Subject: Self-driving teaching car, 3,000 a year

Hello,

We supply robotics kits to schools and training centres. We need a small four-wheel-drive robot car that drives itself over a printed road mat. It follows the line and recognises road signs with a camera. We expect to take 3,000 a year.

Our mats have a dark line 20 mm wide, roads 350 mm wide and ramps of 10 degrees. The car must turn round within one road and reach at least 0.9 m/s on the level. It has to carry 0.5 kg of pupils' modules. Our add-on boards have four M2.5 holes at 58 x 49 mm; other modules use M3 screws.

When looking ahead, the lens should be at least 140 mm above the mat. The teacher sets the view by hand: at least 120 degrees to each side, and from 40 degrees up to straight down. It must then stay put. Pupils walking behind should see the camera's picture on the car.

The cars are stored in trays measuring 280 x 160 x 200 mm inside, with the camera however the last class left it. Without modules, a car should weigh no more than 1 kg.

The supply is 7.4 V and must last for 40 minutes of driving. Our chargers give 8.4 V and 1 A through a 5.5 x 2.1 mm plug, and charging should not mean taking anything out. One switch must stop all the wheels.

The cars work in dry classrooms, but pupils are not gentle. Expect a hand leaning on the body with 100 N, a 20 N knock on the camera from the front, and wheels held fast while driven. Teachers must be able to change tyres and motors with hand tools, without soldering.

Please send us your proposal.

Regards,
Purchasing, teaching kits

## Design

**What the mat and the pupils ask**

I take 0.8 kg for the car, an estimate, and 0.5 kg of modules: 12.8 N, or 3.2 N a wheel. The cases that size things are:

- turning on the spot on a grippy mat;
- a 100 N hand, in the middle or on a corner;
- a 20 N push on the camera;
- a 10 degree ramp, which the nose must clear.

**Choosing the layout**

| Question | Chosen | Alternative | Why the alternative loses |
|---|---|---|---|
| Steering | Two sides at different speeds | Steered front wheels | At 35 degrees of lock, 128 / tan 35 = 183 mm to the axle's middle; with half the width, a circle of over 500 mm on a 350 mm road |
| Drive | A motor for each wheel | One a side, with belts | Each motor would need 0.106 N m to turn the car, against a rating of 0.04 |
| Driver boards | Stacked | Side by side | Two 65 mm boards, a 43 mm controller and the 18 mm mast foot leave 11 mm of a 202 mm deck; stacked, 76 mm |
| Battery | Under the deck | On the deck | It would take another 37 mm of that length |
| Camera support | Round rod | Folded sheet post | The post needs a separate pan pivot; the rod is one |

**Four motors across a 160 mm tray**

Each gearmotor lies in line with its wheel and is 46 mm long behind its face. Two of them end to end, with 2 mm between, and 24 mm of wheel outside each face make 142 mm.

- **Speed:** π x 0.046 m x 450 / 60 = 1.08 m/s.
- **Ramp:** 12.8 N x sin 10 = 2.2 N. The motors push with 4 x 0.04 / 0.023 = 7 N at their rating.
- **Turning:** with a wheelbase of 128 and a track of 123, 0.72 of the grip acts along the wheel. At a friction of 1, that is 3.2 x 0.72 x 0.023 = 0.053 N m. This exceeds the 0.04 rating but is far below the 0.15 at stall, so it is a short overload.

The 3 mm shaft carries the wheel overhung, in the gearbox's bronze bush. A brass hexagon passes the torque to the rim. A screw under a soft cap holds the wheel.

Each motor hangs from an L-shaped steel bracket. Its screws enter tapped collars from above, so there are no nuts to hold over the gearbox.

**The deck as the only frame**

The deck is 1.9 mm aluminium, 94 wide beside the wheels and 106 between them. In steel it would weigh 2.9 times as much. Spare 3.2 mm slots take M3 modules.

With 100 N in the middle and 112 mm between the inner bracket screws, the moment is 2,800 N mm. Slots and cable window leave 62.8 mm of width there: 2,800 / (62.8 x 1.9² / 6) = 74 MPa. Local peaks are higher, at an estimated 165 to 205 MPa.

**Seeing the line without scraping the ramp**

Two probes sit 4 mm each side of the middle. On a 20 mm line, the car can drift 6 mm before one leaves it. Two more at 31 mm see junctions.

The probes would read better closer to the mat. But the 10 degree ramp rises about 8.3 mm under the sensor's front edge while the front wheels are still at its foot. I put the tips at 11.2 mm and give each probe a trimmer.

The ramp and the probes also set the height of the four skids, one under each corner of the deck. A 100 N hand more than about 5 mm beyond an axle tips the car: 8 N x 64 mm / 100 N. Without skids, it would come down on the line sensor at the front.

- **Height:** the feet stand 105 mm from the car's middle and 8.5 mm above the mat. The ramp rises 6.9 mm under them. They land when the car has tipped 12.5 degrees, with the probes still 1.6 mm clear. A hand on the middle of the nose also sags the deck between the skids. Taken as a strip 22 wide and 82 long, it gives 100 N x 82³ / (48 x 69,000 x 12.6) = 1.3 mm, which leaves about 0.3.
- **Hold:** the deck's end then hangs 3.7 mm past the feet. A hand there turns the car with 100 N x 3.7 mm = 370 N mm; its own weight holds it with about 8 N x 80 mm = 640.
- **Strength:** 100 N down and as much sideways on one foot give 3,700 N mm at the top of its leg. Over 8 x 6² / 6 = 48 mm³, that is 77 MPa.

**A camera that turns but does not wind up its lead**

- **Mast:** a 5 mm rod stands in a flanged hub. A 20 N push at the middle of the head acts 98 mm above that hub: 1,970 N mm / 11.5 mm³ = 170 MPa. Inside the upper hub, the locking groove leaves 3.3 mm: 20 N x 43 mm x 8.8 / 11 = 690 N mm, over 3.5 mm³, is 195 MPa. Bright-drawn steel yields above 400. A 4 mm rod with the same groove would see over 500.
- **Pan:** a second hub turns on the rod. A quarter turn of its clamp screw backs it off 0.1 mm; the tip stays in a 0.8 mm groove, so the head cannot drop. A pin through the rod meets a tongue in the platform at 135 degrees each way, which protects the lead.
- **Tilt:** a bought 0.1 N m friction hinge. The head, about 45 g, asks under 0.02.
- **Head:** the screen faces back, behind the camera board.

**Pieces and how they are made**

| Piece, per car | Material | Process | What it asks of the shape |
|---|---|---|---|
| Deck, 1 | aluminium 6061-T6 | laser, anodise | flat; openings cost no tooling |
| Motor bracket, 4 | steel DC01 | progressive die, paint | one bend, drawn collars |
| Skid, 4 | aluminium 6061-T6 | extruded bar, sawn, tapped, anodise | one profile for all four corners |
| Coupler, 4 | brass C360 | hexagon bar, turned | bores from the ends |
| Rim, 4 | ABS | moulded, paint | draft; two slides for the tyre bed |
| Hub cap, 4 | TPE | moulded | soft barb, stripped out |
| Tyre, 4 | natural rubber | press-moulded | shallow tread, open inside |
| Tyre insert, 4 | foam | cut from tube | plain ring |
| Battery pad, 1 | foam | die-cut | flat |
| Mast rod, 1 | steel 11SMnPb30 | turned, drilled, blackened | groove and dimple |
| Mast hub, 2 | brass C360 | turned, drilled, nickel plated | same piece at both ends |
| Platform, 1 | steel DC01 | laser, tapped, paint | flat |
| Camera bracket, 1 | steel DC01 | laser, one bend, paint | 1.21 mm sheet |
| Front plate, 1 | acrylic | laser | flat |
| Rear shell, 1 | ABS | moulded | catches formed without slides |
| Driver 2, main, sensor and camera boards 1 each | FR4 | etched, populated, soldered | drivers have the 58 x 49 holes |

Gearmotors, hinge, battery, camera module, processor module, screen, connectors, standoffs and screws are bought.

**Supply, boards and leads**

Two lithium cells give 7.4 V and 2 Ah. Four motors at 0.5 A and about 0.4 A of electronics draw 2.4 A: 50 minutes. Four stalled motors at 1.4 A bring the total to 6 A, which sets the main fuse. Each motor also has a resettable fuse.

The supply passes the upper driver's switch before it reaches the lower driver, so that switch stops all four wheels. The charging jack sits in the deck.

The drivers stand 22 mm apart. The tallest part on the lower one, its switch lever, is 12 mm high, which leaves 10 mm above it for wires. Motor leads rise through two windows, each with a rubber trim on its outer edge. The camera lead is tied to platform and deck, with one loop for tilt and one for pan.

**Building and repairing it**

1. Build the four drives, the boards, the head and the mast separately.
2. Fit trims, battery socket, standoffs, lower hub and skids to the bare deck, then hang the drives.
3. Plug in the line sensor and hang it.
4. Mount the main board and lower driver, clamp the supply pair, then add the upper driver and the links.
5. Stand the mast, tie its lead, strap in the battery and fit the wheels.

A tyre stretches off over the rim. A drive comes out with its plug and four screws; at the rear left, the main board must come off first. To change its motor, the wheel, the coupler and two more screws come off.

**Check against the brief**

| Target | Verdict |
|---|---|
| 3,000 a year | Processes chosen for it |
| Line 20 mm | Layout suits it; reading from 11.2 mm to be tested |
| Sign recognition | To be tested |
| Turn in 350 mm | Met: under 280 mm, even with the camera folded forward |
| Long spinning with 0.5 kg | Open: an estimated 0.6 A against fuses that hold 0.5, so they can trip; motors and fuses of a higher rating, or a time limit on spinning, must be chosen and then tested |
| 0.9 m/s | Met by calculation: 1.08 |
| 10 degree ramp | Met: 2.2 N needed, 7 N rated; the nose clears |
| 0.5 kg of modules, M3 | Met: 5 N on a deck that bears 100 N in the middle; 3.2 mm slots |
| 58 x 49 boards | Met: standoffs replace the upper driver's four screws |
| Lens 140 mm up | Met: 163 level, 158 at 25 degrees down |
| 120 degrees each side; 40 up to straight down | Angles met: 135; 46 up to 169 down (over the boards the head stops earlier, but past straight down). The tilt moves by hand, but the pan clamp needs a screwdriver: a knurled screw must replace it, unless the buyer allows the tool |
| View stays put | Met for the head's weight; pan clamp to be tested |
| Picture visible from behind | Met: the 2 inch screen faces back when the camera looks ahead |
| Tray 280 x 160 x 200 | Met: under 250 x 145 x 175 in any camera position |
| 1 kg | About 0.8, estimated; to be weighed |
| 7.4 V, 40 minutes | Met by calculation: 50 minutes |
| Charging in place | Met: a 5.5 x 2.1 mm jack, rated 24 V and 3 A, on the pack's own charging lead |
| One switch | Met; there is no separate emergency button |
| Hand, 100 N | Met by the deck in the middle; to be tested on the boards above it; not proven at edges and corners; beyond the axles the car tips and, by calculation, its skids catch it, see below |
| Knock, 20 N | Rod strong enough; camera bracket and a fall onto the head to be tested; missed by a free-standing car, which can tip, see below |
| Held wheel | Fused; to be tested |
| Hand tools, no soldering | Met: screws, plugs, a cap to pry off and a tyre to stretch |
| Dry classrooms | Met: nothing needs sealing there |

The weak spots are below. All but the last stay open until I have tested or changed them, or settled them with the buyer, before release.

- The deck's side swellings have no holes: under a hand, a small hole there would see an estimated 300 MPa, and the alloy yields at 240 to 276. The plain strip outside the long slot is 10.4 wide and 51 long. With its ends free to turn, 100 N x 51 / 4 = 1,280 N mm, over 10.4 x 1.9² / 6 = 6.3 mm³, is 204 MPa; the sag of the whole deck adds an estimated 12. That leaves little in hand, so it must be tested; if it yields, the long slot must be shortened.
- Under a 100 N hand more than about 5 mm beyond an axle, the car still tips 12.5 degrees before its skids land. The deck's corners, which take the push of the skids, must be tested. So must the probes' clearance with the hand on the middle of the nose, where the deck's sag leaves them only about 0.3 mm; if they touch, the sensor needs shorter posts.
- A hand beside one wheel puts about 90 N on it: 90 x 11.5 / 1.97 mm³ = 525 MPa at the shaft's flat. A soft shaft would bend, so the order asks for one hardened to yield at 750 MPa or more, which may cost more. The supplier's steel must be tested.
- A push on the head can tip the car from about 3.3 N if the wheels do not roll: 8 N x 64 / 154 mm. The rear skids catch it at first, but from about 4 N it goes on over: 8 N x 95 / 185 mm. A 20 N knock also overcomes the hinge, 20 N x 27 mm = 0.54 N m, and folds the head back to its stop; the view must then be set again. To stay upright, the car would need wheels 20 N x 154 mm / 8 N = 385 mm behind its middle, and the tray is 280 long; the buyer must say whether it may fall over if nothing breaks, and the fall onto the head must be tested.
- With the head against its upper stop, the camera bracket is estimated to yield at 25 to 28 N.
- The line sensor's plug has 4.4 mm to the front motors and needs 6. The sensor must be unscrewed before it is unplugged.

design.py (build123d, millimetres) builds the pieces and their assembly, and ends with product, the parts list, where each made piece names the folder of its shop programs. Its other words: bodies: what moves as one, the first standing still; joins: how the copies of a body hold; joints: a tree, each at 0 in the pose drawn; stops: copies that meet at the end of a range; couples: gears, screws, belts and cables; rolls: how it runs on the floor; cables: drawn only; order: each copy with the way it comes from, and how far; show: about six seconds of the product at work; along: threaded on before the wire is fixed; carries: the load of its use; yearly: how many are made in a year; spec: the ratings, loads, sizes and flows of such a product; drives: what moves each axis; tools: tool points with their payload. Part 1 of 3:

FILE: design.py
"""Four-wheel-drive vision car: skid steering, a line sensor under the nose and a camera on a mast. X forward, Y left, Z up."""

from math import acos, atan2, cos, degrees, dist, pi, radians, sin, tan

from build123d import *


UP, DOWN = (Align.CENTER, Align.CENTER, Align.MIN), (Align.CENTER, Align.CENTER, Align.MAX)
SIDES = (-1, 1)  # right, left
STEEL_T, BOARD_T = 1.52, 1.6
M2_CLEAR, M25_CLEAR, M3_CLEAR = 2.4, 2.7, 3.4
SCREW_CHAMFER = 0.12  # of the diameter

# Running gear
WHEELBASE, TYRE_D = 128, 46
AXLE_Z = TYRE_D / 2
CORNERS = {"front right": (1, -1, -6), "front left": (1, 1, 20), "rear right": (-1, -1, 36), "rear left": (-1, 1, 0)}  # end, side, turn of the wheel

# Deck
DECK_L, DECK_W, DECK_T, NOSE_R, TAIL_R = 202, 94, 1.9, 13, 20
DECK_Z = 42.3  # underside
DECK_TOP = DECK_Z + DECK_T
WAIST_OUT, WAIST_R = 6, 100  # the swelling between the wheels
SLOT_W = 3.2
CROSS_X, CROSS_L = -63.5, 30  # two crossed slots
STRAP_WINDOW_W, REAR_WINDOW, FRONT_WINDOW, WINDOW_CORNER_R = 24, 10, 11, 2  # cable windows at each side of the battery, sizes
LONG_SLOT_YS = (29.5, 41)
BRIDGE_W = LONG_SLOT_YS[1] - LONG_SLOT_YS[0] - SLOT_W  # the strip between them

# Motor bracket
MOTOR_FACE_Y = 47
BRACKET_W, BRACKET_FOOT, BRACKET_BEND_R, BRACKET_CORNER_R = 25, 26.5, 1.5, 3
BRACKET_RISE = DECK_Z - AXLE_Z
BOLT_PITCH, BOLT_YS = 16, (25.5, 39.5)
COLLAR_H = 1.3  # drawn collars under the foot, tapped M3

# Skids, which catch the car when it tips; x points outward from the middle of a skid's two screws
SKID_AT, SKID_PITCH, SKID_W, SKID_T, SKID_R = (85, 41), 8, 8, 6, 2.5
SKID_HEEL, SKID_KNEE, SKID_BROW, SKID_TOE = -7, 7.5, 12, 23
SKID_Z = 8.5  # above the mat: over a 10 degree ramp, but down before the probes

# Gearmotor, size 310 with a 25 mm spur gearbox; z runs along its shaft from the gearbox's face
GEARBOX_D, GEARBOX_L, GEARBOX_WALL, FRONT_PLATE_T, REAR_PLATE_T = 25, 18.5, 0.8, 3.5, 4
BOSS_D, BOSS_CLEAR, BOSS_H, BUSH_D, MOTOR_SCREW_PITCH = 7, 7.3, 2, 5, 17
SHAFT_D, SHAFT_FLAT, SHAFT_L, SHAFT_PLAY = 3, 2.5, 8.5, 0.02
CAN_D, CAN_L, CAN_WALL, END_BELL_T = 24.4, 18, 0.6, 2
ENCODER_L, ENCODER_BOARD_T, ENCODER_WALL, ENCODER_MOUTH = 9.5, 1.2, 0.9, 12
ROTOR_SHAFT_D, ROTOR_D, STACK_L, STACK_Z, COMMUTATOR_D = 2, 16.4, 8, -25.5, 4
MODULE, BACKLASH, GEAR_PIN_D, GEAR_PIN_STEP = 0.3, 0.03, 1.5, 60
STAGES = ((12, 30, 0.3), (12, 30, 0.3), (10, 32, 0.4))  # pinion, wheel, profile shift: 20 to 1
GEAR_CENTRES = MODULE * (STAGES[0][0] + STAGES[0][1]) / 2
STAGE_Z = (-13, -9, -6.5)  # back of each stage's wheel
CAN_END = -GEARBOX_L - CAN_L

# Coupler
COUPLER_AF, COUPLER_LAND, COUPLER_L, COUPLER_BORE_L, COUPLER_GAP, SET_SCREW_AT, COUPLER_CHAMFER = 8, 7.8, 11.5, 6.5, 3, 3, 0.3
SET_SCREW_D, SET_SCREW_L = 2.5, 3

# Rim; z runs outward from its inner edge
RIM_W, LIP_D, LIP_W, BED_D, MOUTH_D, BARREL_D, RING_D = 18, 37.2, 1, 35.2, 34, 32.6, 31.4
SPOKES, SPOKE_BACK, SPOKE_DRAFT, DISH = 5, 12.8, 1.5, 2.8
SPOKE_ROOT_W, SPOKE_TIP_W, SPLIT_W, SPLIT_FROM, WINDOW_R = 7.2, 5.6, 2.3, 4.4, 3
LUG_D, LUG_CIRCLE, LUG_FLOOR = 2.4, 11, 14
WHEEL_HUB_D, WHEEL_HUB_Z, SOCKET_FLOOR, SOCKET_PLAY, SCREW_SEAT = 11.6, 4, 9, 0.2, 10.5
CAP_D, CAP_T, CAP_SEAT, CAP_BORE, CAP_SKIRT, CAP_GRIP = 6.3, 1, 14.3, 5.4, 1.5, 0.4
NOTCH_W, NOTCH_DEPTH = 1.8, 0.8  # a blade gets under the cap from one spoke's split
RIM_Z = COUPLER_GAP + COUPLER_L - SOCKET_FLOOR  # from the gearbox's face

# Tyre
TYRE_W, SHOULDER_R, TREAD_T, BEAD_W, BEAD_GRIP = 19, 2.2, 2, 2, 1.2  # the beads are stretched onto the rim by BEAD_GRIP
GROOVES, GROOVE_W, GROOVE_DEPTH = (-4.5, 0, 4.5), 0.9, 0.5
SIPES, SIPE_W, SIPE_SLANT = 36, 0.6, 25
INSERT_W = 11

# Board stack: Raspberry Pi hole pattern, 58 x 49
DRIVER_L, DRIVER_W, DRIVER_HOLES, BOARD_R = 65, 56, (58, 49), 3
STANDOFF_AF, STANDOFF_LOW, STANDOFF_HIGH, STUD_L = 4.5, 13, 22, 6
DRIVER_ZS = (DECK_TOP + STANDOFF_LOW, DECK_TOP + STANDOFF_LOW + BOARD_T + STANDOFF_HIGH)
MAIN_L, MAIN_W, MAIN_HOLES, MAIN_AT = 43, 55, (36, 48), (-63.5, 10)

# Parts that stand on the boards: x, y, turn; a socket's place is the middle of its mouth, which faces +x before the turn
PITCH, PIN_W, PIN_HOLE, GRIP = 2.54, 0.64, 1, 0.04  # pins in their bars and plugs in their sockets are tight by GRIP
TERMINAL_PITCH, TERMINAL_HOLE, TERMINAL_WIRE_Z, TERMINAL_FRONT = 5, 1.3, 3.6, 4
SWITCH_PITCH, SWITCH_HOLE, SWITCH_H, SWITCH_TRAVEL = 4.7, 1.6, 6.5, 4
PH = dict(pitch=2, ends=3.9, high=4.8, deep=6, grip=2, legs=6.25, hole=0.75)  # JST PH, side entry
XH = dict(pitch=2.5, ends=4.9, high=6.1, deep=7, grip=2, legs=9.2, hole=0.95)  # JST XH, side entry
GH = dict(pitch=1.25, ends=4.5, high=4.25, deep=4.05, grip=2, legs=0, hole=0)  # JST GH, side entry, surface mount
PICO = dict(pitch=1.25, ends=3, high=3.5, deep=5.5, grip=2, legs=4.45, hole=0.5)  # Molex PicoBlade, side entry; it holds by friction and has no latch
XT = dict(pitch=5, ends=5.2, high=5.2, deep=10, grip=6, legs=0, hole=0)  # XT30
SOCKET_INSET = 0.8
TERMINALS = ((-3.5, 23, 180), (-14.5, -23, 0))  # battery in, switched supply out
SWITCH_AT, LAMP_AT, LAMP_HOLE = (-16.2, 23, 0), (12.8, -25, 0), 0.9
CAPACITOR_AT, CAPACITOR_D, CAPACITOR_L, CAPACITOR_PITCH = (10, 2.5, 0), 6, 10.5, 15
LOGIC_HEADER, POWER_HEADER, MOTOR_HEADERS = (-30.5, 7.5, 0), (1, -23.5, 90), ((23, -10, 0), (23, 10, 0))
MOTOR_SOCKETS = ((DRIVER_L / 2, -10, 0), (DRIVER_L / 2, 10, 0))  # underneath
LINK_SOCKET = (12, DRIVER_W / 2 - SOCKET_INSET, 90)  # underneath
MAIN_HEADERS, MAIN_PINS = ((-19, 0, 0), (11.5, 0, 0)), 15
MAIN_LINK, MAIN_PORT = (6.2, MAIN_W / 2 - SOCKET_INSET, 90), (-8.5, MAIN_W / 2 - SOCKET_INSET, 90)  # one of each on either face

# Line sensor; x and y from the middle of its posts
POST_X, POST_PITCH, POST_L, POST_AF, POST_HEAD = 93, 20, 23, 4.6, (5.5, 1.2)
SENSOR_W, SENSOR_FRONT, SENSOR_BAR, SENSOR_TAB_W, SENSOR_BACK = 70, 20, 16.5, 29, -10
SENSOR_Z = DECK_Z - POST_L - BOARD_T
PROBES = [(15, y, 0) for y in (-31, -4, 4, 31)]
PROBE_LEGS = [(x, y) for x in (-2.75, 2.75) for y in (-PITCH / 2, PITCH / 2)]  # Vishay TCRT5000
TRIMMERS = [(13.3, y, 0) for y in (-24.8, -10.3, 10.3, 24.8)]
TRIMMER_H, TRIMMER_STEM, TRIMMER_TURN = 3.2, 3.6, 210
TRIMMER_LEGS = [(-PITCH / 2, -PITCH), (PITCH / 2, 0), (-PITCH / 2, PITCH)]
SENSOR_SOCKET = (-10.4, 0, 180)

# Battery: two 18650 cells side by side, crosswise behind the front motors
CELL_D, PACK_L, PACK_X = 18.5, 68, 19.5
PAD_L, PAD_W, PAD_T, PAD_R = 30, 42, 3, 3
TAPE_W, TAPE_T = 18, 1  # hook tape on the pad and loop tape on the pack hold it endwise
STRAP_W, STRAP_T = 16, 1
PACK_TOP = DECK_Z - PAD_T - 2 * TAPE_T
PACK_Z = PACK_TOP - CELL_D / 2

# The pack's two leads end at the deck: one in a flanged XT30 socket, the other in the charging jack
INLET_AT, INLET_SCREW_PITCH, INLET_FLANGE, INLET_COLLAR, INLET_PLAY = (-15.5, 23.6), 15, (20, 6, 3), (8.6, 4, 3), 0.4
JACK_AT, JACK_THREAD, JACK_CLEAR, JACK_BUSH_L, JACK_D, JACK_L, JACK_NUT = (44.5, 30), 8, 8.2, 5, 10.5, 8, (11, 2)
JACK_BARREL, JACK_PIN, JACK_LUG_PITCH, JACK_LUG_L = 5.5, 2.1, 5, 3  # DC plug 5.5 x 2.1

# What guards and holds the leads
TRIM_WALL, TRIM_DEPTH = 0.8, 2.5
TIE_W, TIE_T, TIE_HEAD = 2.5, 1, (4.7, 5, 3.6)
TIE_Y, LEAD_TIE_X = sum(LONG_SLOT_YS) / 2, 16  # it goes round the strip between the two long slots
CAMERA_LEAD_D = 2.2

# Mast
MAST_X, MAST_H, ROD_D, ROD_PLAY, ROD_CHAMFER = 66, 77.5, 5, 0.1, 0.4
ROD_L = MAST_H + 3  # it ends just above the platform
HUB_D, HUB_H, FLANGE_D, FLANGE_T, FLANGE_CIRCLE, CLAMP_Z, HUB_CHAMFER = 9, 11, 18, 2, 13.5, 7.7, 0.3
HUB_PLAIN, HUB_TAPPED = 45, 135  # the flange's two pairs of holes, from the clamp screw
LOWER_HUB_TURN, UPPER_HUB_TURN = 30, -45
SEAT_W, SEAT_DEPTH, DRILL_SLOPE = 2.15, 0.8, tan(radians(31))  # the clamp screws' seats in the rod: a drilled dimple below, a groove above
SEAT_R = (ROD_D - ROD_PLAY) / 2 - SEAT_DEPTH
DIMPLE_APEX = SEAT_R - (1 - 2 * SCREW_CHAMFER) * DRILL_SLOPE  # the rim of the M2 screw's tip seats in the drill's cone
PAN, CLAMP_SLACK, CLAMP_L = 135, 90, 4  # each way; the turn of the screw that frees it; the screw's length
STOP_PIN_D, STOP_PIN_L, STOP_REACH, STOP_GAP = 1.5, 6, 3.8, 0.2  # a pin across the rod's end runs in a window of the platform
PLATFORM_Z = DECK_TOP + MAST_H
PLATFORM_W, PLATFORM_T, PLATFORM_FRONT, PLATFORM_BAR, PLATFORM_TAB_R = 56, 1.9, 14.5, 8.5, 10
STOP_PIN_Z = MAST_H + PLATFORM_T / 2
HINGE_SCREW_X, HINGE_SCREW_YS = 10.3, (17, 24.5)
TAIL_TURN, TAIL_L, TAIL_W, TAIL_BAR, TAIL_SLOT = 100, 15.5, 9, 3, (2, 4)  # the platform's tail, to which the camera lead is tied

# Friction hinge
HINGE_X, HINGE_RISE, HINGE_L, KNUCKLE_D, HINGE_PIN_D = 17, 2.75, 55, 4.5, 2.5
LEAF_W, LEAF_L, LEAF_T, KNUCKLE_GAP, WEB_W = 13.5, 10, 1, 3, 3
TILT, TILT_UP, TILT_DOWN = 25, -46.3, 169  # nose down as it stands; where the bracket's foot meets the hinge's screws; where the middle leaf meets the platform
HINGE_Z = PLATFORM_Z + PLATFORM_T + HINGE_RISE

# Camera bracket; x forward and z up from the hinge's pin, with the camera level
HOLDER_T, HOLDER_BEND_R, HOLDER_W = 1.21, 0.8, 59.5
FOOT_Z, FOOT_BACK, HOLDER_FRONT, BAR_TOP, EAR_Z, EAR_ROOT_Y = 4.5, -4.5, 5, 8.8, 12, 18.5
FOOT_SCREW_X, FOOT_SCREW_Y, FOOT_SLOT_Y, FOOT_SLOT_L = -0.6, 8, 24, 6

# Camera head; x to the left, y up and z forward from the middle of the board's back
HEAD_HOLES = [(-25, -15.2), (25, -15.2), (-15, 14), (15, 14)]
CAMERA_L, CAMERA_W, CAMERA_T, CAMERA_R = 57, 35.8, 1, 1.2
SPACER_D, SPACER_L, SPIGOT_D, SPIGOT_L, SPACER_HOLE = 4.35, 5, 2.8, 0.9, 3  # solder-on M2 spacer
PLATE_L, PLATE_W, PLATE_T, PLATE_R = 58, 37, 2, 1.5
KEY_AT, KEY_WINDOW = (23, 14.5), (6.5, 4)
KEY_SIDE, KEY_BASE, KEY_H, KEY_STEM, KEY_TRAVEL = 4.5, 3, 7, 2.5, 0.25  # C&K PTS647, 7 high: it ends flush with the front plate
LENS_AT, LENS_D, LENS_H, LENS_BASE = (0, 9.6), 7.5, 8.2, 8.5
FLEX_W, FLEX_T, FLEX_TIP_W, FLEX_TIP_L, FLEX_Z, FLEX_AT = 6, 0.3, 12.5, 3, 0.9, (0, -14, -90)
CORE_AT, CORE_SIDE, CORE_H = (0, -1, 0), 25.4, 3.3  # Sipeed M1 module on the board's back
SCREEN, SCREEN_WINDOW, SCREEN_GLASS = (48, 34.6, 2.2), (42, 31), 1.1  # 2 inch, taped on the module's can
SCREEN_TAIL_X, SCREEN_TAIL = 18.5, (2.4, 18, 0.15)  # where its flex is soldered to the board
SHELL_L, SHELL_W, SHELL_R, SHELL_WALL, SHELL_RIM, SHELL_DRAFT = 60, 38.7, 2.4, 1.2, CAMERA_T, 1
SHELL_FLOOR = -CORE_H - SCREEN[2] - 0.1
SHELL_BACK = SHELL_FLOOR - SHELL_WALL
BARB_X, BARB_W, BARB_OUT, BARB_Z, BARB_TOP, RIB_Y = 12, 5, 0.8, CAMERA_T + 0.25, CAMERA_T + 1.3, 12  # catches and ribs
CARD_AT, CARD_SOCKET, CARD_OUT = (-CAMERA_L / 2, -4.2, 180), (15.95, 13.85, 1.7), 1.6  # Hirose DM3AT: a push on the card latches it, the next throws it out
CAMERA_PORTS = ((SHELL_L / 2, -6, 0), (-SHELL_L / 2, 7.7, 180))  # serial lead, I2C port; their mouths are flush with the shell
USB_AT = (CAMERA_L / 2 - 2.7, 5.5, 90)  # micro-B, for loading the camera's programs


def grid(pitches):
    return [(a * pitches[0] / 2, b * pitches[1] / 2) for a in SIDES for b in SIDES]


def row(count, pitch):
    return [(k - (count - 1) / 2) * pitch for k in range(count)]


def polar(radius, angle):
    return radius * cos(radians(angle)), radius * sin(radians(angle))


def turned(place, points):
    """Points of a part, on the board where it stands at that place."""
    x, y, turn = place
    c, s = polar(1, turn)
    return [(x + u * c - v * s, y + u * s + v * c) for u, v in points]


def header_legs(count, rows=1):
    return [(x, y) for y in row(count, PITCH) for x in row(rows, PITCH)]


def socket_legs(series, count):
    return [(-series["legs"], y) for y in row(count, series["pitch"])]


TERMINAL_LEGS = [(x, 0) for x in row(2, TERMINAL_PITCH)]
CAPACITOR_LEGS = [(x, 0) for x in row(2, CAPACITOR_PITCH)]
LAMP_LEGS = [(x, 0) for x in row(2, PITCH)]
SWITCH_LEGS = [(x, 0) for x in row(3, SWITCH_PITCH)]
HUB_SCREWS = [polar(FLANGE_CIRCLE / 2, LOWER_HUB_TURN + HUB_PLAIN + a) for a in (0, 180)]
PLATFORM_SCREWS = [polar(FLANGE_CIRCLE / 2, UPPER_HUB_TURN - HUB_TAPPED + a) for a in (0, 180)]
HINGE_SCREWS = [(HINGE_SCREW_X, side * y) for side in SIDES for y in HINGE_SCREW_YS]
MAIN_POSTS = [(MAIN_AT[0] + x, MAIN_AT[1] + y) for x, y in grid(MAIN_HOLES)]
STANDOFFS = grid(DRIVER_HOLES) + MAIN_POSTS
INLET_SCREWS = [(INLET_AT[0] + x, INLET_AT[1]) for x in row(2, INLET_SCREW_PITCH)]
SKID_SCREWS = [(end * (SKID_AT[0] + x), side * SKID_AT[1]) for end, side, _ in CORNERS.values() for x in row(2, SKID_PITCH)]

# The deck's slots, from centre to centre, and its spare holes
SLOT_END = 5  # a slot ends this far from a standoff's hole
DECK_SLOTS = [((POST_X, 0), (POST_X, 13.5)), ((POST_X, 21), (POST_X, 35)), ((84.5, 5), (84.5, 29)),
              ((-23, LONG_SLOT_YS[1]), (25, LONG_SLOT_YS[1])), ((-22, LONG_SLOT_YS[0]), (22, LONG_SLOT_YS[0])),
              ((-9, 18), (15, 18)), ((-17, 0), (-17, 11)), ((-37, 0), (-37, 16)),
              ((-47, 28.5), (-35, 28.5)), ((-47, 39.5), (-35, 39.5)), ((-90.5, 0), (-90.5, 22)),
              ((MAIN_POSTS[0][0], 7), (MAIN_POSTS[0][0], -MAIN_POSTS[0][1] - SLOT_END)),
              ((-DRIVER_HOLES[0] / 2, 0), (-DRIVER_HOLES[0] / 2, DRIVER_HOLES[1] / 2 - SLOT_END)),
              *[((x - BOLT_PITCH / 2, y), (x + BOLT_PITCH / 2, y)) for x in row(2, WHEELBASE) for y in BOLT_YS]]
RIGHT_SLOT = ((43.5, -32.5), (43.5, -39))  # its middle and one end; on the left the charging jack stands there
DECK_HOLES = [(97.5, 24, 2.2), (88.7, 17.5, 2.2), (82, 35, 2.7), (72.5, 19.5, 2.2), (31, 42, 2.7), (21, 35.3, 2.7), (11, 35.3, 2.7),
              (-29, 42, 2.7), (-93, 35, 2.7)]


# ---------------------------------------------------------------- chassis

def make_deck():
    bend = degrees(acos(1 - WAIST_OUT / (2 * WAIST_R)))
    run = WAIST_R * sin(radians(bend))
    with BuildPart() as deck:
        with BuildSketch() as plan:
            Rectangle(DECK_L, DECK_W)
            fillet(plan.vertices().group_by(Axis.X)[0], TAIL_R)
            fillet(plan.vertices().group_by(Axis.X)[-1], NOSE_R)
            with BuildSketch(mode=Mode.PRIVATE) as waist:
                with BuildLine():
                    edge, crest = DECK_W / 2, DECK_W / 2 + WAIST_OUT / 2
                    RadiusArc((-2 * run, edge), (-run, crest), -WAIST_R)
                    RadiusArc((-run, crest), (run, crest), WAIST_R)
                    RadiusArc((run, crest), (2 * run, edge), -WAIST_R)
                    Polyline((2 * run, edge), (2 * run, 0), (-2 * run, 0), (-2 * run, edge))
                make_face()
            add(waist.sketch)
            add(waist.sketch, rotation=180)
            for (x0, y0), (x1, y1) in DECK_SLOTS:
                for a, b in [(-y1, y1)] if y0 == 0 else [(y0, y1), (-y0, -y1)]:
                    SlotCenterPoint(((x0 + x1) / 2, (a + b) / 2), (x1, b), SLOT_W, mode=Mode.SUBTRACT)
            SlotCenterPoint(*RIGHT_SLOT, SLOT_W, mode=Mode.SUBTRACT)
            with Locations((CROSS_X, 0)):
                for turn in (45, -45):
                    SlotCenterToCenter(CROSS_L, SLOT_W, rotation=turn, mode=Mode.SUBTRACT)
            for way, length in ((-1, REAR_WINDOW), (1, FRONT_WINDOW)):
                with Locations((PACK_X + way * (CELL_D + length / 2), 0)):
                    RectangleRounded(length, STRAP_WINDOW_W, WINDOW_CORNER_R, mode=Mode.SUBTRACT)
            with Locations(INLET_AT):  # for the XT30 socket's collar, its two screws and the charging jack
                SlotOverall(INLET_COLLAR[0] + INLET_PLAY, INLET_COLLAR[1] + INLET_PLAY, mode=Mode.SUBTRACT)
            with Locations(*INLET_SCREWS):
                Circle(M2_CLEAR / 2, mode=Mode.SUBTRACT)
            with Locations(JACK_AT):
                Circle(JACK_CLEAR / 2, mode=Mode.SUBTRACT)
            with Locations(*SKID_SCREWS):
                Circle(M3_CLEAR / 2, mode=Mode.SUBTRACT)
            for x, y, d in DECK_HOLES:
                with Locations((x, y), (x, -y)):
                    Circle(d / 2, mode=Mode.SUBTRACT)
            with Locations(*STANDOFFS):  # round holes locate the boards' standoffs
                Circle(M25_CLEAR / 2, mode=Mode.SUBTRACT)
            with Locations((MAST_X, 0)), PolarLocations(FLANGE_CIRCLE / 2, 4, LOWER_HUB_TURN + HUB_PLAIN):
                Circle(M2_CLEAR / 2, mode=Mode.SUBTRACT)
        extrude(amount=DECK_T)
    return deck.part


def make_motor_bracket():
    """The gearbox seats on z = 0; the foot lies against the deck at y = BRACKET_RISE."""
    under = BRACKET_RISE - STEEL_T
    with BuildPart() as bracket:
        with BuildSketch(Plane.YZ) as section:
            Polygon((0, 0), (under, 0), (under, -BRACKET_FOOT), (BRACKET_RISE, -BRACKET_FOOT), (BRACKET_RISE, STEEL_T), (0, STEEL_T), align=None)
            fillet(section.vertices().sort_by_distance((under, 0))[0], BRACKET_BEND_R)
            fillet(section.vertices().sort_by_distance((BRACKET_RISE, STEEL_T))[0], BRACKET_BEND_R + STEEL_T)
        extrude(amount=BRACKET_W / 2, both=True)
        fillet(bracket.edges().filter_by(Axis.Y).group_by(Axis.Z)[0], BRACKET_CORNER_R)
        Cylinder(BRACKET_W / 2, STEEL_T, align=UP)
        Hole(BOSS_CLEAR / 2)  # face of a 25 mm gearbox: boss 7, two M3 at 17
        with GridLocations(MOTOR_SCREW_PITCH, 0, 2, 1):
            Hole(M3_CLEAR / 2)
        with Locations(*[Location((x, BRACKET_RISE, y - MOTOR_FACE_Y), (-90, 0, 0)) for x in row(2, BOLT_PITCH) for y in BOLT_YS]):
            Cylinder((3 + STEEL_T) / 2, STEEL_T + COLLAR_H, align=DOWN)
            Hole(1.5, STEEL_T + COLLAR_H)  # M3
    return bracket.part


def make_skid():
    """Its flange lies against the deck at z = 0."""
    foot = SKID_Z - DECK_Z
    with BuildPart() as skid:
        with BuildSketch(Plane.XZ) as section:
            Polygon((SKID_HEEL, 0), (SKID_HEEL, -SKID_T), (SKID_KNEE, -SKID_T), (SKID_TOE - SKID_T, foot), (SKID_TOE, foot), (SKID_BROW, 0), align=None)
            fillet(section.vertices().sort_by_distance((SKID_KNEE, -SKID_T))[0], SKID_R)
            fillet(section.vertices().group_by(Axis.Y)[0], SKID_R)
        extrude(amount=SKID_W / 2, both=True)
        with GridLocations(SKID_PITCH, 0, 2, 1):
            Hole(1.5)  # M3
    return skid.part


# ---------------------------------------------------------------- gearmotor, bought complete

def gear_outline(teeth, shift):
    """An involute spur gear of 20 degrees, with a tooth on +x."""
    pitch_r, pressure = MODULE * teeth / 2, radians(20)
    base, root, tip = pitch_r * cos(pressure), pitch_r + MODULE * (shift - 1.25), pitch_r + MODULE * (shift + 1)
    half = (MODULE * (pi / 2 + 2 * shift * tan(pressure)) - BACKLASH) / (2 * pitch_r) + tan(pressure) - pressure
    flank = lambda r: degrees(half - tan(slope := acos(min(base / r, 1))) + slope)
    with BuildSketch(mode=Mode.PRIVATE) as outline:
        with BuildLine():
            for k in range(teeth):
                at = 360 * k / teeth
                for way in SIDES:
                    ThreePointArc(*[polar(r, at + way * flank(r)) for r in (root, (root + tip) / 2, tip)])
                Line(polar(tip, at - flank(tip)), polar(tip, at + flank(tip)))
                Line(polar(root, at + flank(root)), polar(root, at + 360 / teeth - flank(root)))
        make_face()
    return outline.sketch


def toothed(stage, pinion, z0, z1):
    """The pinion or the wheel of a stage, from z0 to z1."""
    small, large, shift = STAGES[stage]
    outline = gear_outline(small, shift) if pinion else gear_outline(large, -shift)
    return Pos(0, 0, z0) * Solid.extrude(outline.face(), (0, 0, z1 - z0))


GEAR_PINS = [polar(GEAR_CENTRES, 90 + way * GEAR_PIN_STEP / 2) for way in SIDES]


def make_gearbox():
    room_back = REAR_PLATE_T - GEARBOX_L
    with BuildPart() as gearbox:
        Cylinder(GEARBOX_D / 2, GEARBOX_L, align=DOWN)
        chamfer(gearbox.edges().filter_by(GeomType.CIRCLE), 0.3)
        Cylinder(BOSS_D / 2, BOSS_H, align=UP)
        with BuildSketch(Plane.XZ):  # seams between the two plates and the sleeve
            with Locations((GEARBOX_D / 2, -FRONT_PLATE_T), (GEARBOX_D / 2, room_back)):
                Rectangle(0.4, 0.4, rotation=45)
        revolve(axis=Axis.Z, mode=Mode.SUBTRACT)
        with Locations((0, 0, room_back)):
            Cylinder(GEARBOX_D / 2 - GEARBOX_WALL, -room_back - FRONT_PLATE_T, align=UP, mode=Mode.SUBTRACT)
        with Locations(*[(x, y, room_back) for x, y in GEAR_PINS]):
            Cylinder(GEAR_PIN_D / 2 - SHAFT_PLAY, -room_back - FRONT_PLATE_T, align=UP)
        for (x, y), z0, z1 in ((GEAR_PINS[0], STAGE_Z[2] - 0.2, -FRONT_PLATE_T), (GEAR_PINS[0], room_back, STAGE_Z[0] - 0.1), (GEAR_PINS[1], room_back, STAGE_Z[1] - 0.1)):
            with Locations((x, y, z0)):  # distance sleeves
                Cylinder(GEAR_PIN_D / 2 + 0.4, z1 - z0, align=UP)
        Hole(BUSH_D / 2)
        with GridLocations(MOTOR_SCREW_PITCH, 0, 2, 1):
            Hole(1.5, FRONT_PLATE_T)
    return gearbox.part


def make_output_bush():
    with BuildPart() as bush:
        with Locations((0, 0, BOSS_H)):
            Cylinder(BUSH_D / 2, BOSS_H + FRONT_PLATE_T + 0.3, align=DOWN)
        Hole(SHAFT_D / 2 + SHAFT_PLAY)
    return bush.part


def make_output_shaft():
    with BuildPart() as shaft:
        with Locations((0, 0, SHAFT_L)):
            Cylinder((SHAFT_D - SHAFT_PLAY) / 2, SHAFT_L - STAGE_Z[2], align=DOWN)
        chamfer(shaft.edges().sort_by(Axis.Z)[-1], 0.3)
        with Locations((0, 0, BOSS_H + 0.1)):
            Cylinder(BUSH_D / 2 - 0.3, 0.4, align=UP)  # clip
        with Locations((SHAFT_FLAT, 0, COUPLER_GAP)):
            Box(SHAFT_D, SHAFT_D, SHAFT_L, align=UP, mode=Mode.SUBTRACT)
        add(toothed(2, False, STAGE_Z[2], -FRONT_PLATE_T - 0.4))
    return shaft.part


def cluster_gear(stage, front):
    with BuildPart() as gear:
        add(toothed(stage, False, STAGE_Z[stage], STAGE_Z[stage] + 2))
        add(toothed(stage + 1, True, STAGE_Z[stage] + 2, front))
        with Locations((0, 0, front)):
            Hole(GEAR_PIN_D / 2)
    return gear.part


def make_first_gear():
    return cluster_gear(0, STAGE_Z[2] - 0.3)


def make_second_gear():
    return cluster_gear(1, -FRONT_PLATE_T - 0.1)


def make_motor_can():
    with BuildPart() as can:
        with Locations((0, 0, CAN_END)):
            Cylinder(CAN_D / 2, CAN_L, align=UP)
        fillet(can.edges().filter_by(GeomType.CIRCLE), 0.5)
        with Locations((0, 0, CAN_END + END_BELL_T)):
            Cylinder(CAN_D / 2 - CAN_WALL, CAN_L - END_BELL_T - CAN_WALL, align=UP, mode=Mode.SUBTRACT)
            with PolarLocations(COMMUTATOR_D / 2 + SHAFT_PLAY, 2):
                Box(4, 1.5, 2.5, align=(Align.MIN, Align.CENTER, Align.MIN))  # brushes
        with Locations((0, 0, -GEARBOX_L - 1)):
            Cylinder(BUSH_D / 2, 3, align=UP)  # front bush, which centres the gearbox
            Hole(ROTOR_SHAFT_D / 2 + SHAFT_PLAY)
    return can.part


def make_motor_magnet():
    inner, outer = ROTOR_D / 2 + 0.4, CAN_D / 2 - CAN_WALL
    with BuildPart() as magnet:
        with BuildSketch(Plane.XZ):
            with Locations(((inner + outer) / 2, STACK_Z)):
                Rectangle(outer - inner, STACK_L + 2)
        revolve(axis=Axis.Z, revolution_arc=140)
    return magnet.part


def make_rotor():
    with BuildPart() as rotor:
        with BuildSketch(Plane.XY.offset(STACK_Z)):
            Circle(ROTOR_D / 2)
            Circle(ROTOR_D / 2 - 1.2, mode=Mode.SUBTRACT)
            with PolarLocations(ROTOR_D / 2, 3, 60):
                Rectangle(4, 2, mode=Mode.SUBTRACT)
            with PolarLocations(0, 3):
                Rectangle(ROTOR_D / 2 - 0.6, 2.2, align=(Align.MIN, Align.CENTER))
        extrude(amount=STACK_L / 2, both=True)  # three-pole stack
        with Locations((0, 0, STACK_Z)), PolarLocations(4.4, 3):
            Box(3.8, 5.4, STACK_L + 2.4)  # windings
        with Locations((0, 0, CAN_END + END_BELL_T + 0.1)):
            Cylinder(COMMUTATOR_D / 2, CAN_L - END_BELL_T - 1.2, align=UP)
        with Locations((0, 0, STAGE_Z[0])):
            Cylinder(ROTOR_SHAFT_D / 2, STAGE_Z[0] - CAN_END + 6, align=DOWN)
        add(toothed(0, True, STAGE_Z[0] - 0.6, STAGE_Z[0] + 2.6))
    return rotor.part


def make_encoder_disc():
    with BuildPart() as disc:
        with Locations((0, 0, CAN_END - 3)):
            Cylinder(5, 3, align=DOWN)
            Hole(ROTOR_SHAFT_D / 2)
    return disc.part


ENCODER_SOCKET = Location((ENCODER_MOUTH, 0, CAN_END - ENCODER_BOARD_T), (180, 0, 0))


def make_encoder_board():
    housing = socket(dict(PH, legs=0), 6)
    with BuildPart() as board:
        with Locations((0, 0, CAN_END)):
            Cylinder(CAN_D / 2 - ENCODER_WALL, ENCODER_BOARD_T, align=DOWN)
            Hole(ROTOR_SHAFT_D)
        with Locations((0, 0, CAN_END - ENCODER_BOARD_T)), PolarLocations(6.5, 2, 135, 180):
            Box(1.5, 4, 4.5, align=DOWN)  # Hall sensors
        add(ENCODER_SOCKET * housing)
    return board.part


def make_encoder_cap():
    with BuildPart() as cap:
        with Locations((0, 0, CAN_END)):
            Cylinder(CAN_D / 2, ENCODER_L, align=DOWN)
            fillet(cap.edges().sort_by(Axis.Z)[0], 0.8)
            Cylinder(CAN_D / 2 - ENCODER_WALL, ENCODER_L - ENCODER_WALL, align=DOWN, mode=Mode.SUBTRACT)
            Box(CAN_D, socket_width(PH, 6) + 0.4, ENCODER_BOARD_T + PH["high"] + 0.2, align=(Align.MIN, Align.CENTER, Align.MAX), mode=Mode.SUBTRACT)
    return cap.part


# ---------------------------------------------------------------- wheel

def make_coupler():
    land, cone = COUPLER_LAND / 2, (SHAFT_D - 2.5) / 2 / tan(radians(59))
    with BuildPart() as coupler:
        with BuildSketch(Plane.XZ):
            Polygon((SHAFT_D / 2 + COUPLER_CHAMFER, 0), (land, 0), (land + 1, 1), (land + 1, COUPLER_L - 1), (land, COUPLER_L),
                    (1.25, COUPLER_L), (1.25, COUPLER_BORE_L + cone), (SHAFT_D / 2, COUPLER_BORE_L), (SHAFT_D / 2, COUPLER_CHAMFER), align=None)  # bore for the shaft, then M2.5
        revolve(axis=Axis.Z)
        with BuildSketch():
            RegularPolygon(COUPLER_AF / 2, 6, major_radius=False, rotation=30)
        extrude(amount=COUPLER_L, mode=Mode.INTERSECT)
        with Locations(Location((0, 0, SET_SCREW_AT), (0, 90, 0))):
            Cylinder(SET_SCREW_D / 2, COUPLER_AF, align=UP, mode=Mode.SUBTRACT)  # M2.5
    return coupler.part


def make_rim():
    lip, bed, mouth, barrel, ring = (d / 2 for d in (LIP_D, BED_D, MOUTH_D, BARREL_D, RING_D))
    half = 180 / SPOKES
    with BuildPart() as rim:
        with BuildSketch(Plane.XZ):  # the dished face
            with BuildLine():
                centre, edge = (CAP_D / 2, RIM_W - DISH), (bed - 0.3, RIM_W - 0.2)
                RadiusArc(centre, edge, 50)
                Polyline(edge, (edge[0], SPOKE_BACK), (0, SPOKE_BACK), (0, centre[1]), centre)
            make_face()
        revolve(axis=Axis.Z)
        with BuildSketch(Plane.XY.offset(SPOKE_BACK)):  # five windows, and a split in each spoke
            apex = (SPOKE_ROOT_W / 2 / sin(radians(half)), 0)
            tips = [turned((0, 0, -way * half), [(lip + 4, way * (SPOKE_TIP_W - 0.5) / 2)])[0] for way in SIDES]
            with BuildSketch(mode=Mode.PRIVATE) as window:
                Polygon(apex, tips[1], tips[0], align=None)
                fillet(window.vertices().sort_by(Axis.X)[0], WINDOW_R)
            with PolarLocations(0, SPOKES, half):
                add(window.sketch)
            with PolarLocations((SPLIT_FROM + lip + 2) / 2, SPOKES):
                SlotOverall(lip + 2 - SPLIT_FROM, SPLIT_W)
        extrude(amount=RIM_W - SPOKE_BACK, taper=-SPOKE_DRAFT, mode=Mode.SUBTRACT)
        with BuildSketch(Plane.XZ) as section:  # barrel with two lips, and a ring behind the spokes
            Polygon((barrel + 0.2, 0), (lip, 0), (lip, LIP_W), (bed, LIP_W + 0.02), (bed, RIM_W - LIP_W - 0.02), (lip, RIM_W - LIP_W), (lip, RIM_W), (mouth, RIM_W),
                    (barrel, SPOKE_BACK + 1.2), (ring + 0.03, SPOKE_BACK + 1), (ring, SPOKE_BACK), (barrel, SPOKE_BACK), align=None)
            fillet(section.vertices().group_by(Axis.Y)[-1], 0.4)
        revolve(axis=Axis.Z)
        with Locations((0, 0, WHEEL_HUB_Z)):  # hub and hexagon socket
            Cone(WHEEL_HUB_D / 2 - 0.1, WHEEL_HUB_D / 2, SPOKE_BACK - WHEEL_HUB_Z, align=UP)
        with BuildSketch(Plane.XY.offset(SOCKET_FLOOR)):
            RegularPolygon((COUPLER_AF + SOCKET_PLAY) / 2, 6, major_radius=False, rotation=30)
        extrude(amount=WHEEL_HUB_Z - SOCKET_FLOOR, taper=-0.6, mode=Mode.SUBTRACT)
        chamfer(rim.faces().filter_by(Plane.XY).sort_by_distance((0, 0, WHEEL_HUB_Z))[0].inner_wires()[0].edges(), 0.3)
        with BuildSketch(Plane.XZ):  # screw hole, its counterbore and the cap's seat
            Polygon((0, SOCKET_FLOOR), (M25_CLEAR / 2, SOCKET_FLOOR), (M25_CLEAR / 2, SCREW_SEAT), (CAP_BORE / 2 - 0.03, SCREW_SEAT), (CAP_BORE / 2, CAP_SEAT - CAP_SKIRT),
                    (CAP_BORE / 2, CAP_SEAT), (CAP_D / 2 + 0.15, CAP_SEAT), (CAP_D / 2 + 0.3, RIM_W), (0, RIM_W), align=None)
        revolve(axis=Axis.Z, mode=Mode.SUBTRACT)
        with Locations((0, 0, LUG_FLOOR)), PolarLocations(LUG_CIRCLE / 2, SPOKES, half):
            Cone(LUG_D / 2 - 0.15, LUG_D / 2 + 0.15, RIM_W - LUG_FLOOR, align=UP, mode=Mode.SUBTRACT)
        with BuildSketch(Plane.XY.offset(CAP_SEAT - NOTCH_DEPTH)):  # pry notch
            Rectangle(SPLIT_FROM + SPLIT_W / 2, NOTCH_W, align=(Align.MIN, Align.CENTER))
        extrude(amount=RIM_W - CAP_SEAT, taper=-SPOKE_DRAFT, mode=Mode.SUBTRACT)
    return rim.part


def make_hub_cap():
    with BuildPart() as cap:
        Cylinder(CAP_D / 2, CAP_T, align=UP)
        fillet(cap.edges().sort_by(Axis.Z)[-1], 0.5)
        with BuildSketch(Plane.XZ):  # skirt with a ring barb
            bore, barb = CAP_BORE / 2, (CAP_BORE + CAP_GRIP) / 2
            Polygon((bore - 1.1, 0), (bore - 1, -CAP_SKIRT), (bore - 0.2, -CAP_SKIRT), (barb, -0.5 * CAP_SKIRT), (barb, -0.3 * CAP_SKIRT), (bore, -0.2 * CAP_SKIRT), (bore, 0), align=None)
        revolve(axis=Axis.Z)
    return cap.part


def make_tyre():
    """Its middle plane is z = 0."""
    outer, bed, bead = TYRE_D / 2, (BED_D - BEAD_GRIP) / 2, RIM_W / 2 - LIP_W - 0.02
    side = [(bed, bead - BEAD_W), (bed, bead), (LIP_D / 2 + 0.1, bead), (LIP_D / 2 + 0.3, TYRE_W / 2), (outer, TYRE_W / 2)]
    with BuildPart() as tyre:
        with BuildSketch(Plane.XZ) as section:
            hollow = (outer - TREAD_T, bead - BEAD_W + 0.8)
            Polygon(*[(r, -z) for r, z in [hollow, *side]], *reversed([hollow, *side]), align=None)
            fillet(section.vertices().group_by(Axis.X)[-1], SHOULDER_R)
            fillet([v for v in section.vertices() if abs(v.X - hollow[0]) < 0.01], 1)
            with Locations(*[(outer, z) for z in GROOVES]):
                Trapezoid(GROOVE_W + 0.4, 2 * GROOVE_DEPTH, 70, rotation=90, mode=Mode.SUBTRACT)
        revolve(axis=Axis.Z)
        ribs = (-TYRE_W / 2, *GROOVES, TYRE_W / 2)
        with BuildPart(mode=Mode.PRIVATE) as sipes:  # a slanted sipe across each rib
            with BuildSketch(Plane.YZ.offset(outer - GROOVE_DEPTH + 0.1)):
                for k, (a, b) in enumerate(zip(ribs, ribs[1:])):
                    with Locations((0.8 * (-1) ** (k // 2), (a + b) / 2)):
                        Rectangle(SIPE_W, b - a - 0.1, rotation=SIPE_SLANT * (-1) ** k * (0.4 if k in (0, 3) else 1))
            extrude(amount=1)
        with PolarLocations(0, SIPES):
            add(sipes.part, mode=Mode.SUBTRACT)
    return tyre.part


def make_tyre_insert():
    with BuildPart() as insert:
        Cylinder(TYRE_D / 2 - TREAD_T, INSERT_W)
        Hole(BED_D / 2)
    return insert.part


# ---------------------------------------------------------------- mast and camera

def make_mast_rod():
    with BuildPart() as rod:
        Cylinder((ROD_D - ROD_PLAY) / 2, ROD_L, align=UP)
        chamfer(rod.edges().filter_by(GeomType.CIRCLE), ROD_CHAMFER)
        with BuildSketch(Plane.XZ), Locations((SEAT_R, MAST_H - CLAMP_Z)):
            Rectangle(ROD_D, SEAT_W, align=(Align.MIN, Align.CENTER))
        revolve(axis=Axis.Z, mode=Mode.SUBTRACT)
        dimple = Plane.XY.offset(CLAMP_Z).rotated((0, 0, LOWER_HUB_TURN))
        with BuildSketch(dimple):
            Polygon((DIMPLE_APEX, 0), (ROD_D, 0), (ROD_D, SEAT_W / 2), (DIMPLE_APEX + SEAT_W / 2 * DRILL_SLOPE, SEAT_W / 2), align=None)
        revolve(axis=Axis(dimple.origin, dimple.x_dir), mode=Mode.SUBTRACT)
        with Locations((0, 0, STOP_PIN_Z)):
            Cylinder(STOP_PIN_D / 2, ROD_D, rotation=(0, 90, 0), mode=Mode.SUBTRACT)
    return rod.part


def make_stop_pin():
    with BuildPart() as pin:
        Cylinder((STOP_PIN_D + GRIP) / 2, STOP_PIN_L, align=DOWN)
        chamfer(pin.edges().filter_by(GeomType.CIRCLE), 0.15)
        Hole(STOP_PIN_D / 2 - 0.3)
        with Locations((STOP_PIN_D / 2, 0)):
            Box(STOP_PIN_D, 0.15, STOP_PIN_L, align=DOWN, mode=Mode.SUBTRACT)
    return pin.part


def make_mast_hub():
    with BuildPart() as hub:
        Cylinder(FLANGE_D / 2, FLANGE_T, align=UP)
        Cylinder(HUB_D / 2, HUB_H, align=UP)
        Hole(ROD_D / 2)
        chamfer(hub.edges().group_by(Axis.Z)[-1], HUB_CHAMFER)
        chamfer(hub.edges().group_by(Axis.Z)[0].sort_by(SortBy.RADIUS)[0], HUB_CHAMFER)
        with PolarLocations(FLANGE_CIRCLE / 2, 2, HUB_PLAIN):
            Hole(M2_CLEAR / 2)
        with PolarLocations(FLANGE_CIRCLE / 2, 2, HUB_TAPPED):
            Hole(1)  # M2
        with Locations(Location((0, 0, CLAMP_Z), (0, 90, 0))):
            Cylinder(1, HUB_D, align=UP, mode=Mode.SUBTRACT)  # M2
    return hub.part


def make_platform():
    with BuildPart() as platform:
        with BuildSketch() as plan:
            with Locations((PLATFORM_FRONT - PLATFORM_BAR / 2, 0)):
                RectangleRounded(PLATFORM_BAR, PLATFORM_W, 1.5)
            Circle(PLATFORM_TAB_R)  # tab over the hub
            Rectangle(PLATFORM_TAB_R, 2 * PLATFORM_TAB_R, align=(Align.MIN, Align.CENTER))
            fillet([plan.vertices().sort_by_distance((PLATFORM_FRONT - PLATFORM_BAR, side * PLATFORM_TAB_R))[0] for side in SIDES], 3)
            with Locations(Rot(0, 0, TAIL_TURN)):
                RectangleRounded(TAIL_L, TAIL_W, 2, align=(Align.MIN, Align.CENTER))
                with Locations((TAIL_L - TAIL_BAR - TAIL_SLOT[0] / 2, 0)):
                    RectangleRounded(*TAIL_SLOT, 0.5, mode=Mode.SUBTRACT)
            with BuildSketch(mode=Mode.SUBTRACT):  # the pin's window; the tongue that is left in it ends the pan
                Circle(STOP_REACH + STOP_GAP)
                flank = 180 - PAN
                with Locations(((STOP_PIN_D + GRIP) / 2 / sin(radians(flank)), 0)):
                    Polygon((0, 0), polar(ROD_D, -flank), (ROD_D, 0), polar(ROD_D, flank), align=None, mode=Mode.SUBTRACT)
                Circle(ROD_D / 2 + STOP_GAP)
        extrude(amount=PLATFORM_T)
        with Locations(*PLATFORM_SCREWS):
            Hole(M2_CLEAR / 2)
        with Locations(*HINGE_SCREWS):
            Hole(1)  # M2
    return platform.part


def make_hinge_leaf():
    """The pin runs along y through the origin."""
    with BuildPart() as leaf:
        with Locations((-LEAF_L / 2, 0, -HINGE_RISE)):
            Box(LEAF_L, LEAF_W, LEAF_T, align=UP)
        fillet(leaf.edges().filter_by(Axis.Z).group_by(Axis.X)[0], 1.5)
        Cylinder(KNUCKLE_D / 2, LEAF_W, rotation=(90, 0, 0))
        Cylinder(HINGE_PIN_D / 2, LEAF_W, rotation=(90, 0, 0), mode=Mode.SUBTRACT)
        with Locations(*[(HINGE_SCREW_X - HINGE_X, y) for y in row(2, HINGE_SCREW_YS[1] - HINGE_SCREW_YS[0])]):
            Hole(M2_CLEAR / 2)
    return leaf.part


def make_hinge_arm():
    """The pin with the middle leaf and its two knuckles."""
    leaf_back, inner = KNUCKLE_D / 2 + 0.15, HINGE_L / 2 - LEAF_W - 0.1
    with BuildPart() as arm:
        Cylinder(HINGE_PIN_D / 2 - 0.01, HINGE_L + 1, rotation=(90, 0, 0))
        with Locations((0, 0, leaf_back)):
            Box(6, 2 * inner, FOOT_Z - leaf_back, align=UP)
        with Locations(*[(0, y) for y in row(2, inner + KNUCKLE_GAP / 2)]):
            Cylinder(KNUCKLE_D / 2, inner - KNUCKLE_GAP / 2, rotation=(90, 0, 0))
        with Locations(*[(0, y) for y in row(2, 2 * inner - WEB_W) + row(2, KNUCKLE_GAP + WEB_W)]):
            Box(KNUCKLE_D - 1, WEB_W, FOOT_Z, align=UP)
        with Locations(*[(FOOT_SCREW_X, side * FOOT_SCREW_Y, KNUCKLE_D / 2 - 0.5) for side in SIDES]):
            Cylinder(1, FOOT_Z, align=UP, mode=Mode.SUBTRACT)  # M2
    return arm.part


def make_camera_bracket():
    back, top, ear_y = HOLDER_FRONT - HOLDER_T, FOOT_Z + HOLDER_T, HEAD_HOLES[1][0]
    ear_r = HOLDER_W / 2 - ear_y
    with BuildPart() as bracket:
        with BuildSketch(Plane.XZ) as section:
            Polygon((FOOT_BACK, FOOT_Z), (HOLDER_FRONT, FOOT_Z), (HOLDER_FRONT, BAR_TOP), (back, BAR_TOP), (back, top), (FOOT_BACK, top), align=None)
            fillet(section.vertices().sort_by_distance((back, top))[0], HOLDER_BEND_R)
            fillet(section.vertices().sort_by_distance((HOLDER_FRONT, FOOT_Z))[0], HOLDER_BEND_R + HOLDER_T)
        extrude(amount=HOLDER_W / 2, both=True)
        fillet(bracket.edges().filter_by(Axis.Z).group_by(Axis.X)[0], 1)
        with BuildSketch(Plane.YZ.offset(back)):
            reach = dist((EAR_ROOT_Y, BAR_TOP), (ear_y, EAR_Z))
            lean = degrees(atan2(BAR_TOP - EAR_Z, EAR_ROOT_Y - ear_y) - acos(ear_r / reach))
            touch = turned((ear_y, EAR_Z, lean), [(ear_r, 0)])[0]
            with BuildLine():
                Polyline(touch, (EAR_ROOT_Y, BAR_TOP), (HOLDER_W / 2, BAR_TOP), (HOLDER_W / 2, EAR_Z))
                ThreePointArc((HOLDER_W / 2, EAR_Z), (ear_y, EAR_Z + ear_r), touch)
            make_face()
            with Locations((ear_y, EAR_Z)):
                Circle(M2_CLEAR / 2, mode=Mode.SUBTRACT)
            mirror(about=Plane.YZ)
        extrude(amount=HOLDER_T, dir=(1, 0, 0))
        with Locations(*[(FOOT_SCREW_X, side * FOOT_SCREW_Y) for side in SIDES]):
            Hole(M2_CLEAR / 2)
        with BuildSketch(Plane.XY.offset(FOOT_Z)):  # a spare slot at each end of the foot
            with Locations(*[(FOOT_SCREW_X, side * FOOT_SLOT_Y) for side in SIDES]):
                SlotOverall(FOOT_SLOT_L, M2_CLEAR, rotation=90)
        extrude(amount=HOLDER_T, mode=Mode.SUBTRACT)
    return bracket.part


def make_front_plate():
    with BuildPart() as plate:
        with BuildSketch():
            RectangleRounded(PLATE_L, PLATE_W, PLATE_R)
            with Locations(*[(side * KEY_AT[0], KEY_AT[1]) for side in SIDES]):
                RectangleRounded(*KEY_WINDOW, 0.5, mode=Mode.SUBTRACT)
        extrude(amount=PLATE_T)
        with Locations(LENS_AT):
            Hole(LENS_D / 2 + 0.4)
        with Locations(*HEAD_HOLES):
            Hole(M2_CLEAR / 2)
    return plate.part


BARBS = [Location((x, 0, 0), (0, 0, turn)) for x in row(2, 2 * BARB_X) for turn in (0, 180)]

def barb_windows():
    """The openings behind the shell's four catches."""
    wall = SHELL_W / 2 - SHELL_WALL
    with BuildPart(mode=Mode.PRIVATE) as windows:
        with BuildSketch(Plane.XY.offset(BARB_Z)):
            with Locations(*BARBS), Locations((0, wall)):
                Rectangle(BARB_W + 0.4, BARB_OUT + 0.25, align=(Align.CENTER, Align.MAX))
        extrude(amount=SHELL_BACK - BARB_Z, taper=-0.6)
    return windows.part


def make_rear_shell():
    wall = SHELL_W / 2 - SHELL_WALL
    with BuildPart() as shell:
        with BuildSketch(Plane.XY.offset(SHELL_RIM)):
            RectangleRounded(SHELL_L, SHELL_W, SHELL_R)
        extrude(amount=SHELL_BACK - SHELL_RIM, taper=SHELL_DRAFT)
        fillet(shell.edges().group_by(Axis.Z)[0], 0.7)
        with BuildSketch(Plane.XY.offset(SHELL_RIM)):
            RectangleRounded(SHELL_L - 2 * SHELL_WALL, SHELL_W - 2 * SHELL_WALL, SHELL_R - SHELL_WALL)
        extrude(amount=SHELL_FLOOR - SHELL_RIM, taper=SHELL_DRAFT, mode=Mode.SUBTRACT)
        fillet(shell.edges().filter_by_position(Axis.Z, SHELL_FLOOR - 0.01, SHELL_FLOOR + 0.01), 0.4)
        with BuildSketch(Plane.XY.offset(SHELL_FLOOR)):
            RectangleRounded(*SCREEN_WINDOW, 1)
        extrude(amount=SHELL_BACK - SHELL_FLOOR, taper=-15, mode=Mode.SUBTRACT)
        with BuildSketch():  # ribs that the board lies on
            with GridLocations(CAMERA_L - 1.5, 2 * RIB_Y, 2, 2):
                Rectangle(2.5, 0.9)
        extrude(amount=SHELL_FLOOR, taper=-0.6)
        with BuildPart(mode=Mode.PRIVATE) as barb:  # a catch on a tab that stands above the rim
            with BuildSketch(Plane.YZ):
                Polygon((wall, SHELL_RIM), (SHELL_W / 2, SHELL_RIM), (SHELL_W / 2 - 0.1, BARB_TOP), (wall - 0.05, BARB_TOP), (wall - BARB_OUT, BARB_Z + 0.1), (wall - BARB_OUT, BARB_Z),
                        (wall, BARB_Z), align=None)
            extrude(amount=BARB_W / 2, both=True)
        with Locations(*BARBS):
            add(barb.part)
        add(barb_windows(), mode=Mode.SUBTRACT)
    return shell.part


def make_vision_core():
    with BuildPart() as core:
        Box(CORE_SIDE, CORE_SIDE, 1, align=UP)
        Box(CORE_SIDE - 2, CORE_SIDE - 2, CORE_H, align=UP)  # shielding can
    return core.part


def make_screen():
    """The panel, its touch glass, which fills the shell's window, and its flex."""
    with BuildPart() as screen:
        with Locations((0, 0, -CORE_H)):
            Box(*SCREEN, align=DOWN)
            Box(SCREEN_WINDOW[0] - 1, SCREEN_WINDOW[1] - 1, SCREEN[2] + SCREEN_GLASS, align=DOWN)
        with Locations((SCREEN_TAIL_X, 0)):
            Box(*SCREEN_TAIL, align=DOWN)
            with Locations((SCREEN_TAIL[0] / 2, 0)):
                Box(SCREEN_TAIL[2], SCREEN_TAIL[1], CORE_H, align=DOWN)
    return screen.part


def make_camera_key():
    with BuildPart() as key:
        Box(KEY_SIDE, KEY_SIDE, KEY_BASE, align=UP)
        with Locations((0, 0, KEY_BASE)):
            Hole(KEY_STEM / 2 + 0.03, KEY_BASE / 2 + KEY_TRAVEL)
    return key.part


def make_key_stem():
    with BuildPart() as stem:
        with Locations((0, 0, KEY_H)):
            Cylinder(KEY_STEM / 2, KEY_H - KEY_BASE / 2, align=DOWN)
        chamfer(stem.edges().sort_by(Axis.Z)[-1], 0.2)
    return stem.part


def make_camera_module():
    with BuildPart() as camera:
        Box(LENS_BASE, LENS_BASE, 3.5, align=UP)
        Cylinder(LENS_D / 2, LENS_H, align=UP)
        chamfer(camera.edges().sort_by(Axis.Z)[-1], 0.3)
        with Locations((0, 0, LENS_H)):
            Cone(0.6, 1.6, 0.8, align=DOWN, mode=Mode.SUBTRACT)
            with PolarLocations(LENS_D / 2, 8):
                Cylinder(0.4, 1, align=DOWN, mode=Mode.SUBTRACT)  # grip for focusing
    return camera.part


def make_camera_flex():
    """From the module up along the front plate, and back into its socket."""
    root, mouth, crest = LENS_AT[1] - LENS_BASE / 2, FLEX_AT[1], SPACER_L - 0.4
    with BuildPart() as flex:
        with BuildSketch(Plane.YZ):
            with BuildLine():
                for side in SIDES:
                    low, top = FLEX_Z - side * FLEX_T / 2, crest + side * FLEX_T / 2
                    TangentArc((-7, top), (root, FLEX_Z + side * FLEX_T / 2), tangent=(1, 0))
                    Line((-7, top), (mouth, top))
                    ThreePointArc((mouth, top), (mouth - (top - low) / 2, (top + low) / 2), (mouth, low))
                for y in (root, mouth):
                    Line((y, FLEX_Z - FLEX_T / 2), (y, FLEX_Z + FLEX_T / 2))
            make_face()
        extrude(amount=FLEX_W / 2, both=True)
        with Locations((0, mouth + FLEX_TIP_L / 2, FLEX_Z)):
            Box(FLEX_TIP_W, FLEX_TIP_L, FLEX_T)
    return flex.part


def make_flex_socket():
    with BuildPart() as holder:  # 24 ways at 0.5 mm
        Box(5.6, FLEX_TIP_W + 3.6, 2, align=(Align.MAX, Align.CENTER, Align.MIN))
        with Locations((0, 0, FLEX_Z)):
            Box(2 * FLEX_TIP_L, FLEX_TIP_W, FLEX_T, mode=Mode.SUBTRACT)
    return holder.part


def make_card_socket():
    with BuildPart() as holder:
        Box(*CARD_SOCKET, align=(Align.MAX, Align.CENTER, Align.MIN))
        with Locations((0, 0, 0.4)):
            Box(CARD_SOCKET[0] - CARD_OUT, 11 - GRIP, 0.8, align=(Align.MAX, Align.CENTER, Align.MIN), mode=Mode.SUBTRACT)
    return holder.part


def make_memory_card():
    with BuildPart() as card:  # microSD, 15 x 11
        with Locations((CARD_OUT, 0, 0.4)):
            Box(15, 11, 0.8, align=(Align.MAX, Align.CENTER, Align.MIN))
        fillet(card.edges().filter_by(Axis.Z), 0.8)
    return card.part


# ---------------------------------------------------------------- boards and what stands on them

def make_driver_board():
    with BuildPart() as board:
        with BuildSketch():
            RectangleRounded(DRIVER_L, DRIVER_W, BOARD_R)
        extrude(amount=BOARD_T)
        legged = [(LOGIC_HEADER, header_legs(8)), (POWER_HEADER, header_legs(6, 2)), (CAPACITOR_AT, CAPACITOR_LEGS), *[(at, header_legs(6)) for at in MOTOR_HEADERS]]
        for d, points in ((M25_CLEAR, grid(DRIVER_HOLES)), (PIN_HOLE, [p for at, legs in legged for p in turned(at, legs)]),
                          (TERMINAL_HOLE, [p for at in TERMINALS for p in turned(at, TERMINAL_LEGS)]), (SWITCH_HOLE, turned(SWITCH_AT, SWITCH_LEGS)),
                          (LAMP_HOLE, turned(LAMP_AT, LAMP_LEGS)), (PH["hole"], [p for at in MOTOR_SOCKETS for p in turned(at, socket_legs(PH, 6))])):
            with Locations(*points):
                Hole(d / 2)
    return board.part


def make_main_board():
    with BuildPart() as board:
        with BuildSketch():
            RectangleRounded(MAIN_L, MAIN_W, BOARD_R)
        extrude(amount=BOARD_T)
        with Locations(*grid(MAIN_HOLES)):
            Hole(M25_CLEAR / 2)
        with Locations(*[p for at in MAIN_HEADERS for p in turned(at, header_legs(MAIN_PINS))]):
            Hole(PIN_HOLE / 2)
    return board.part
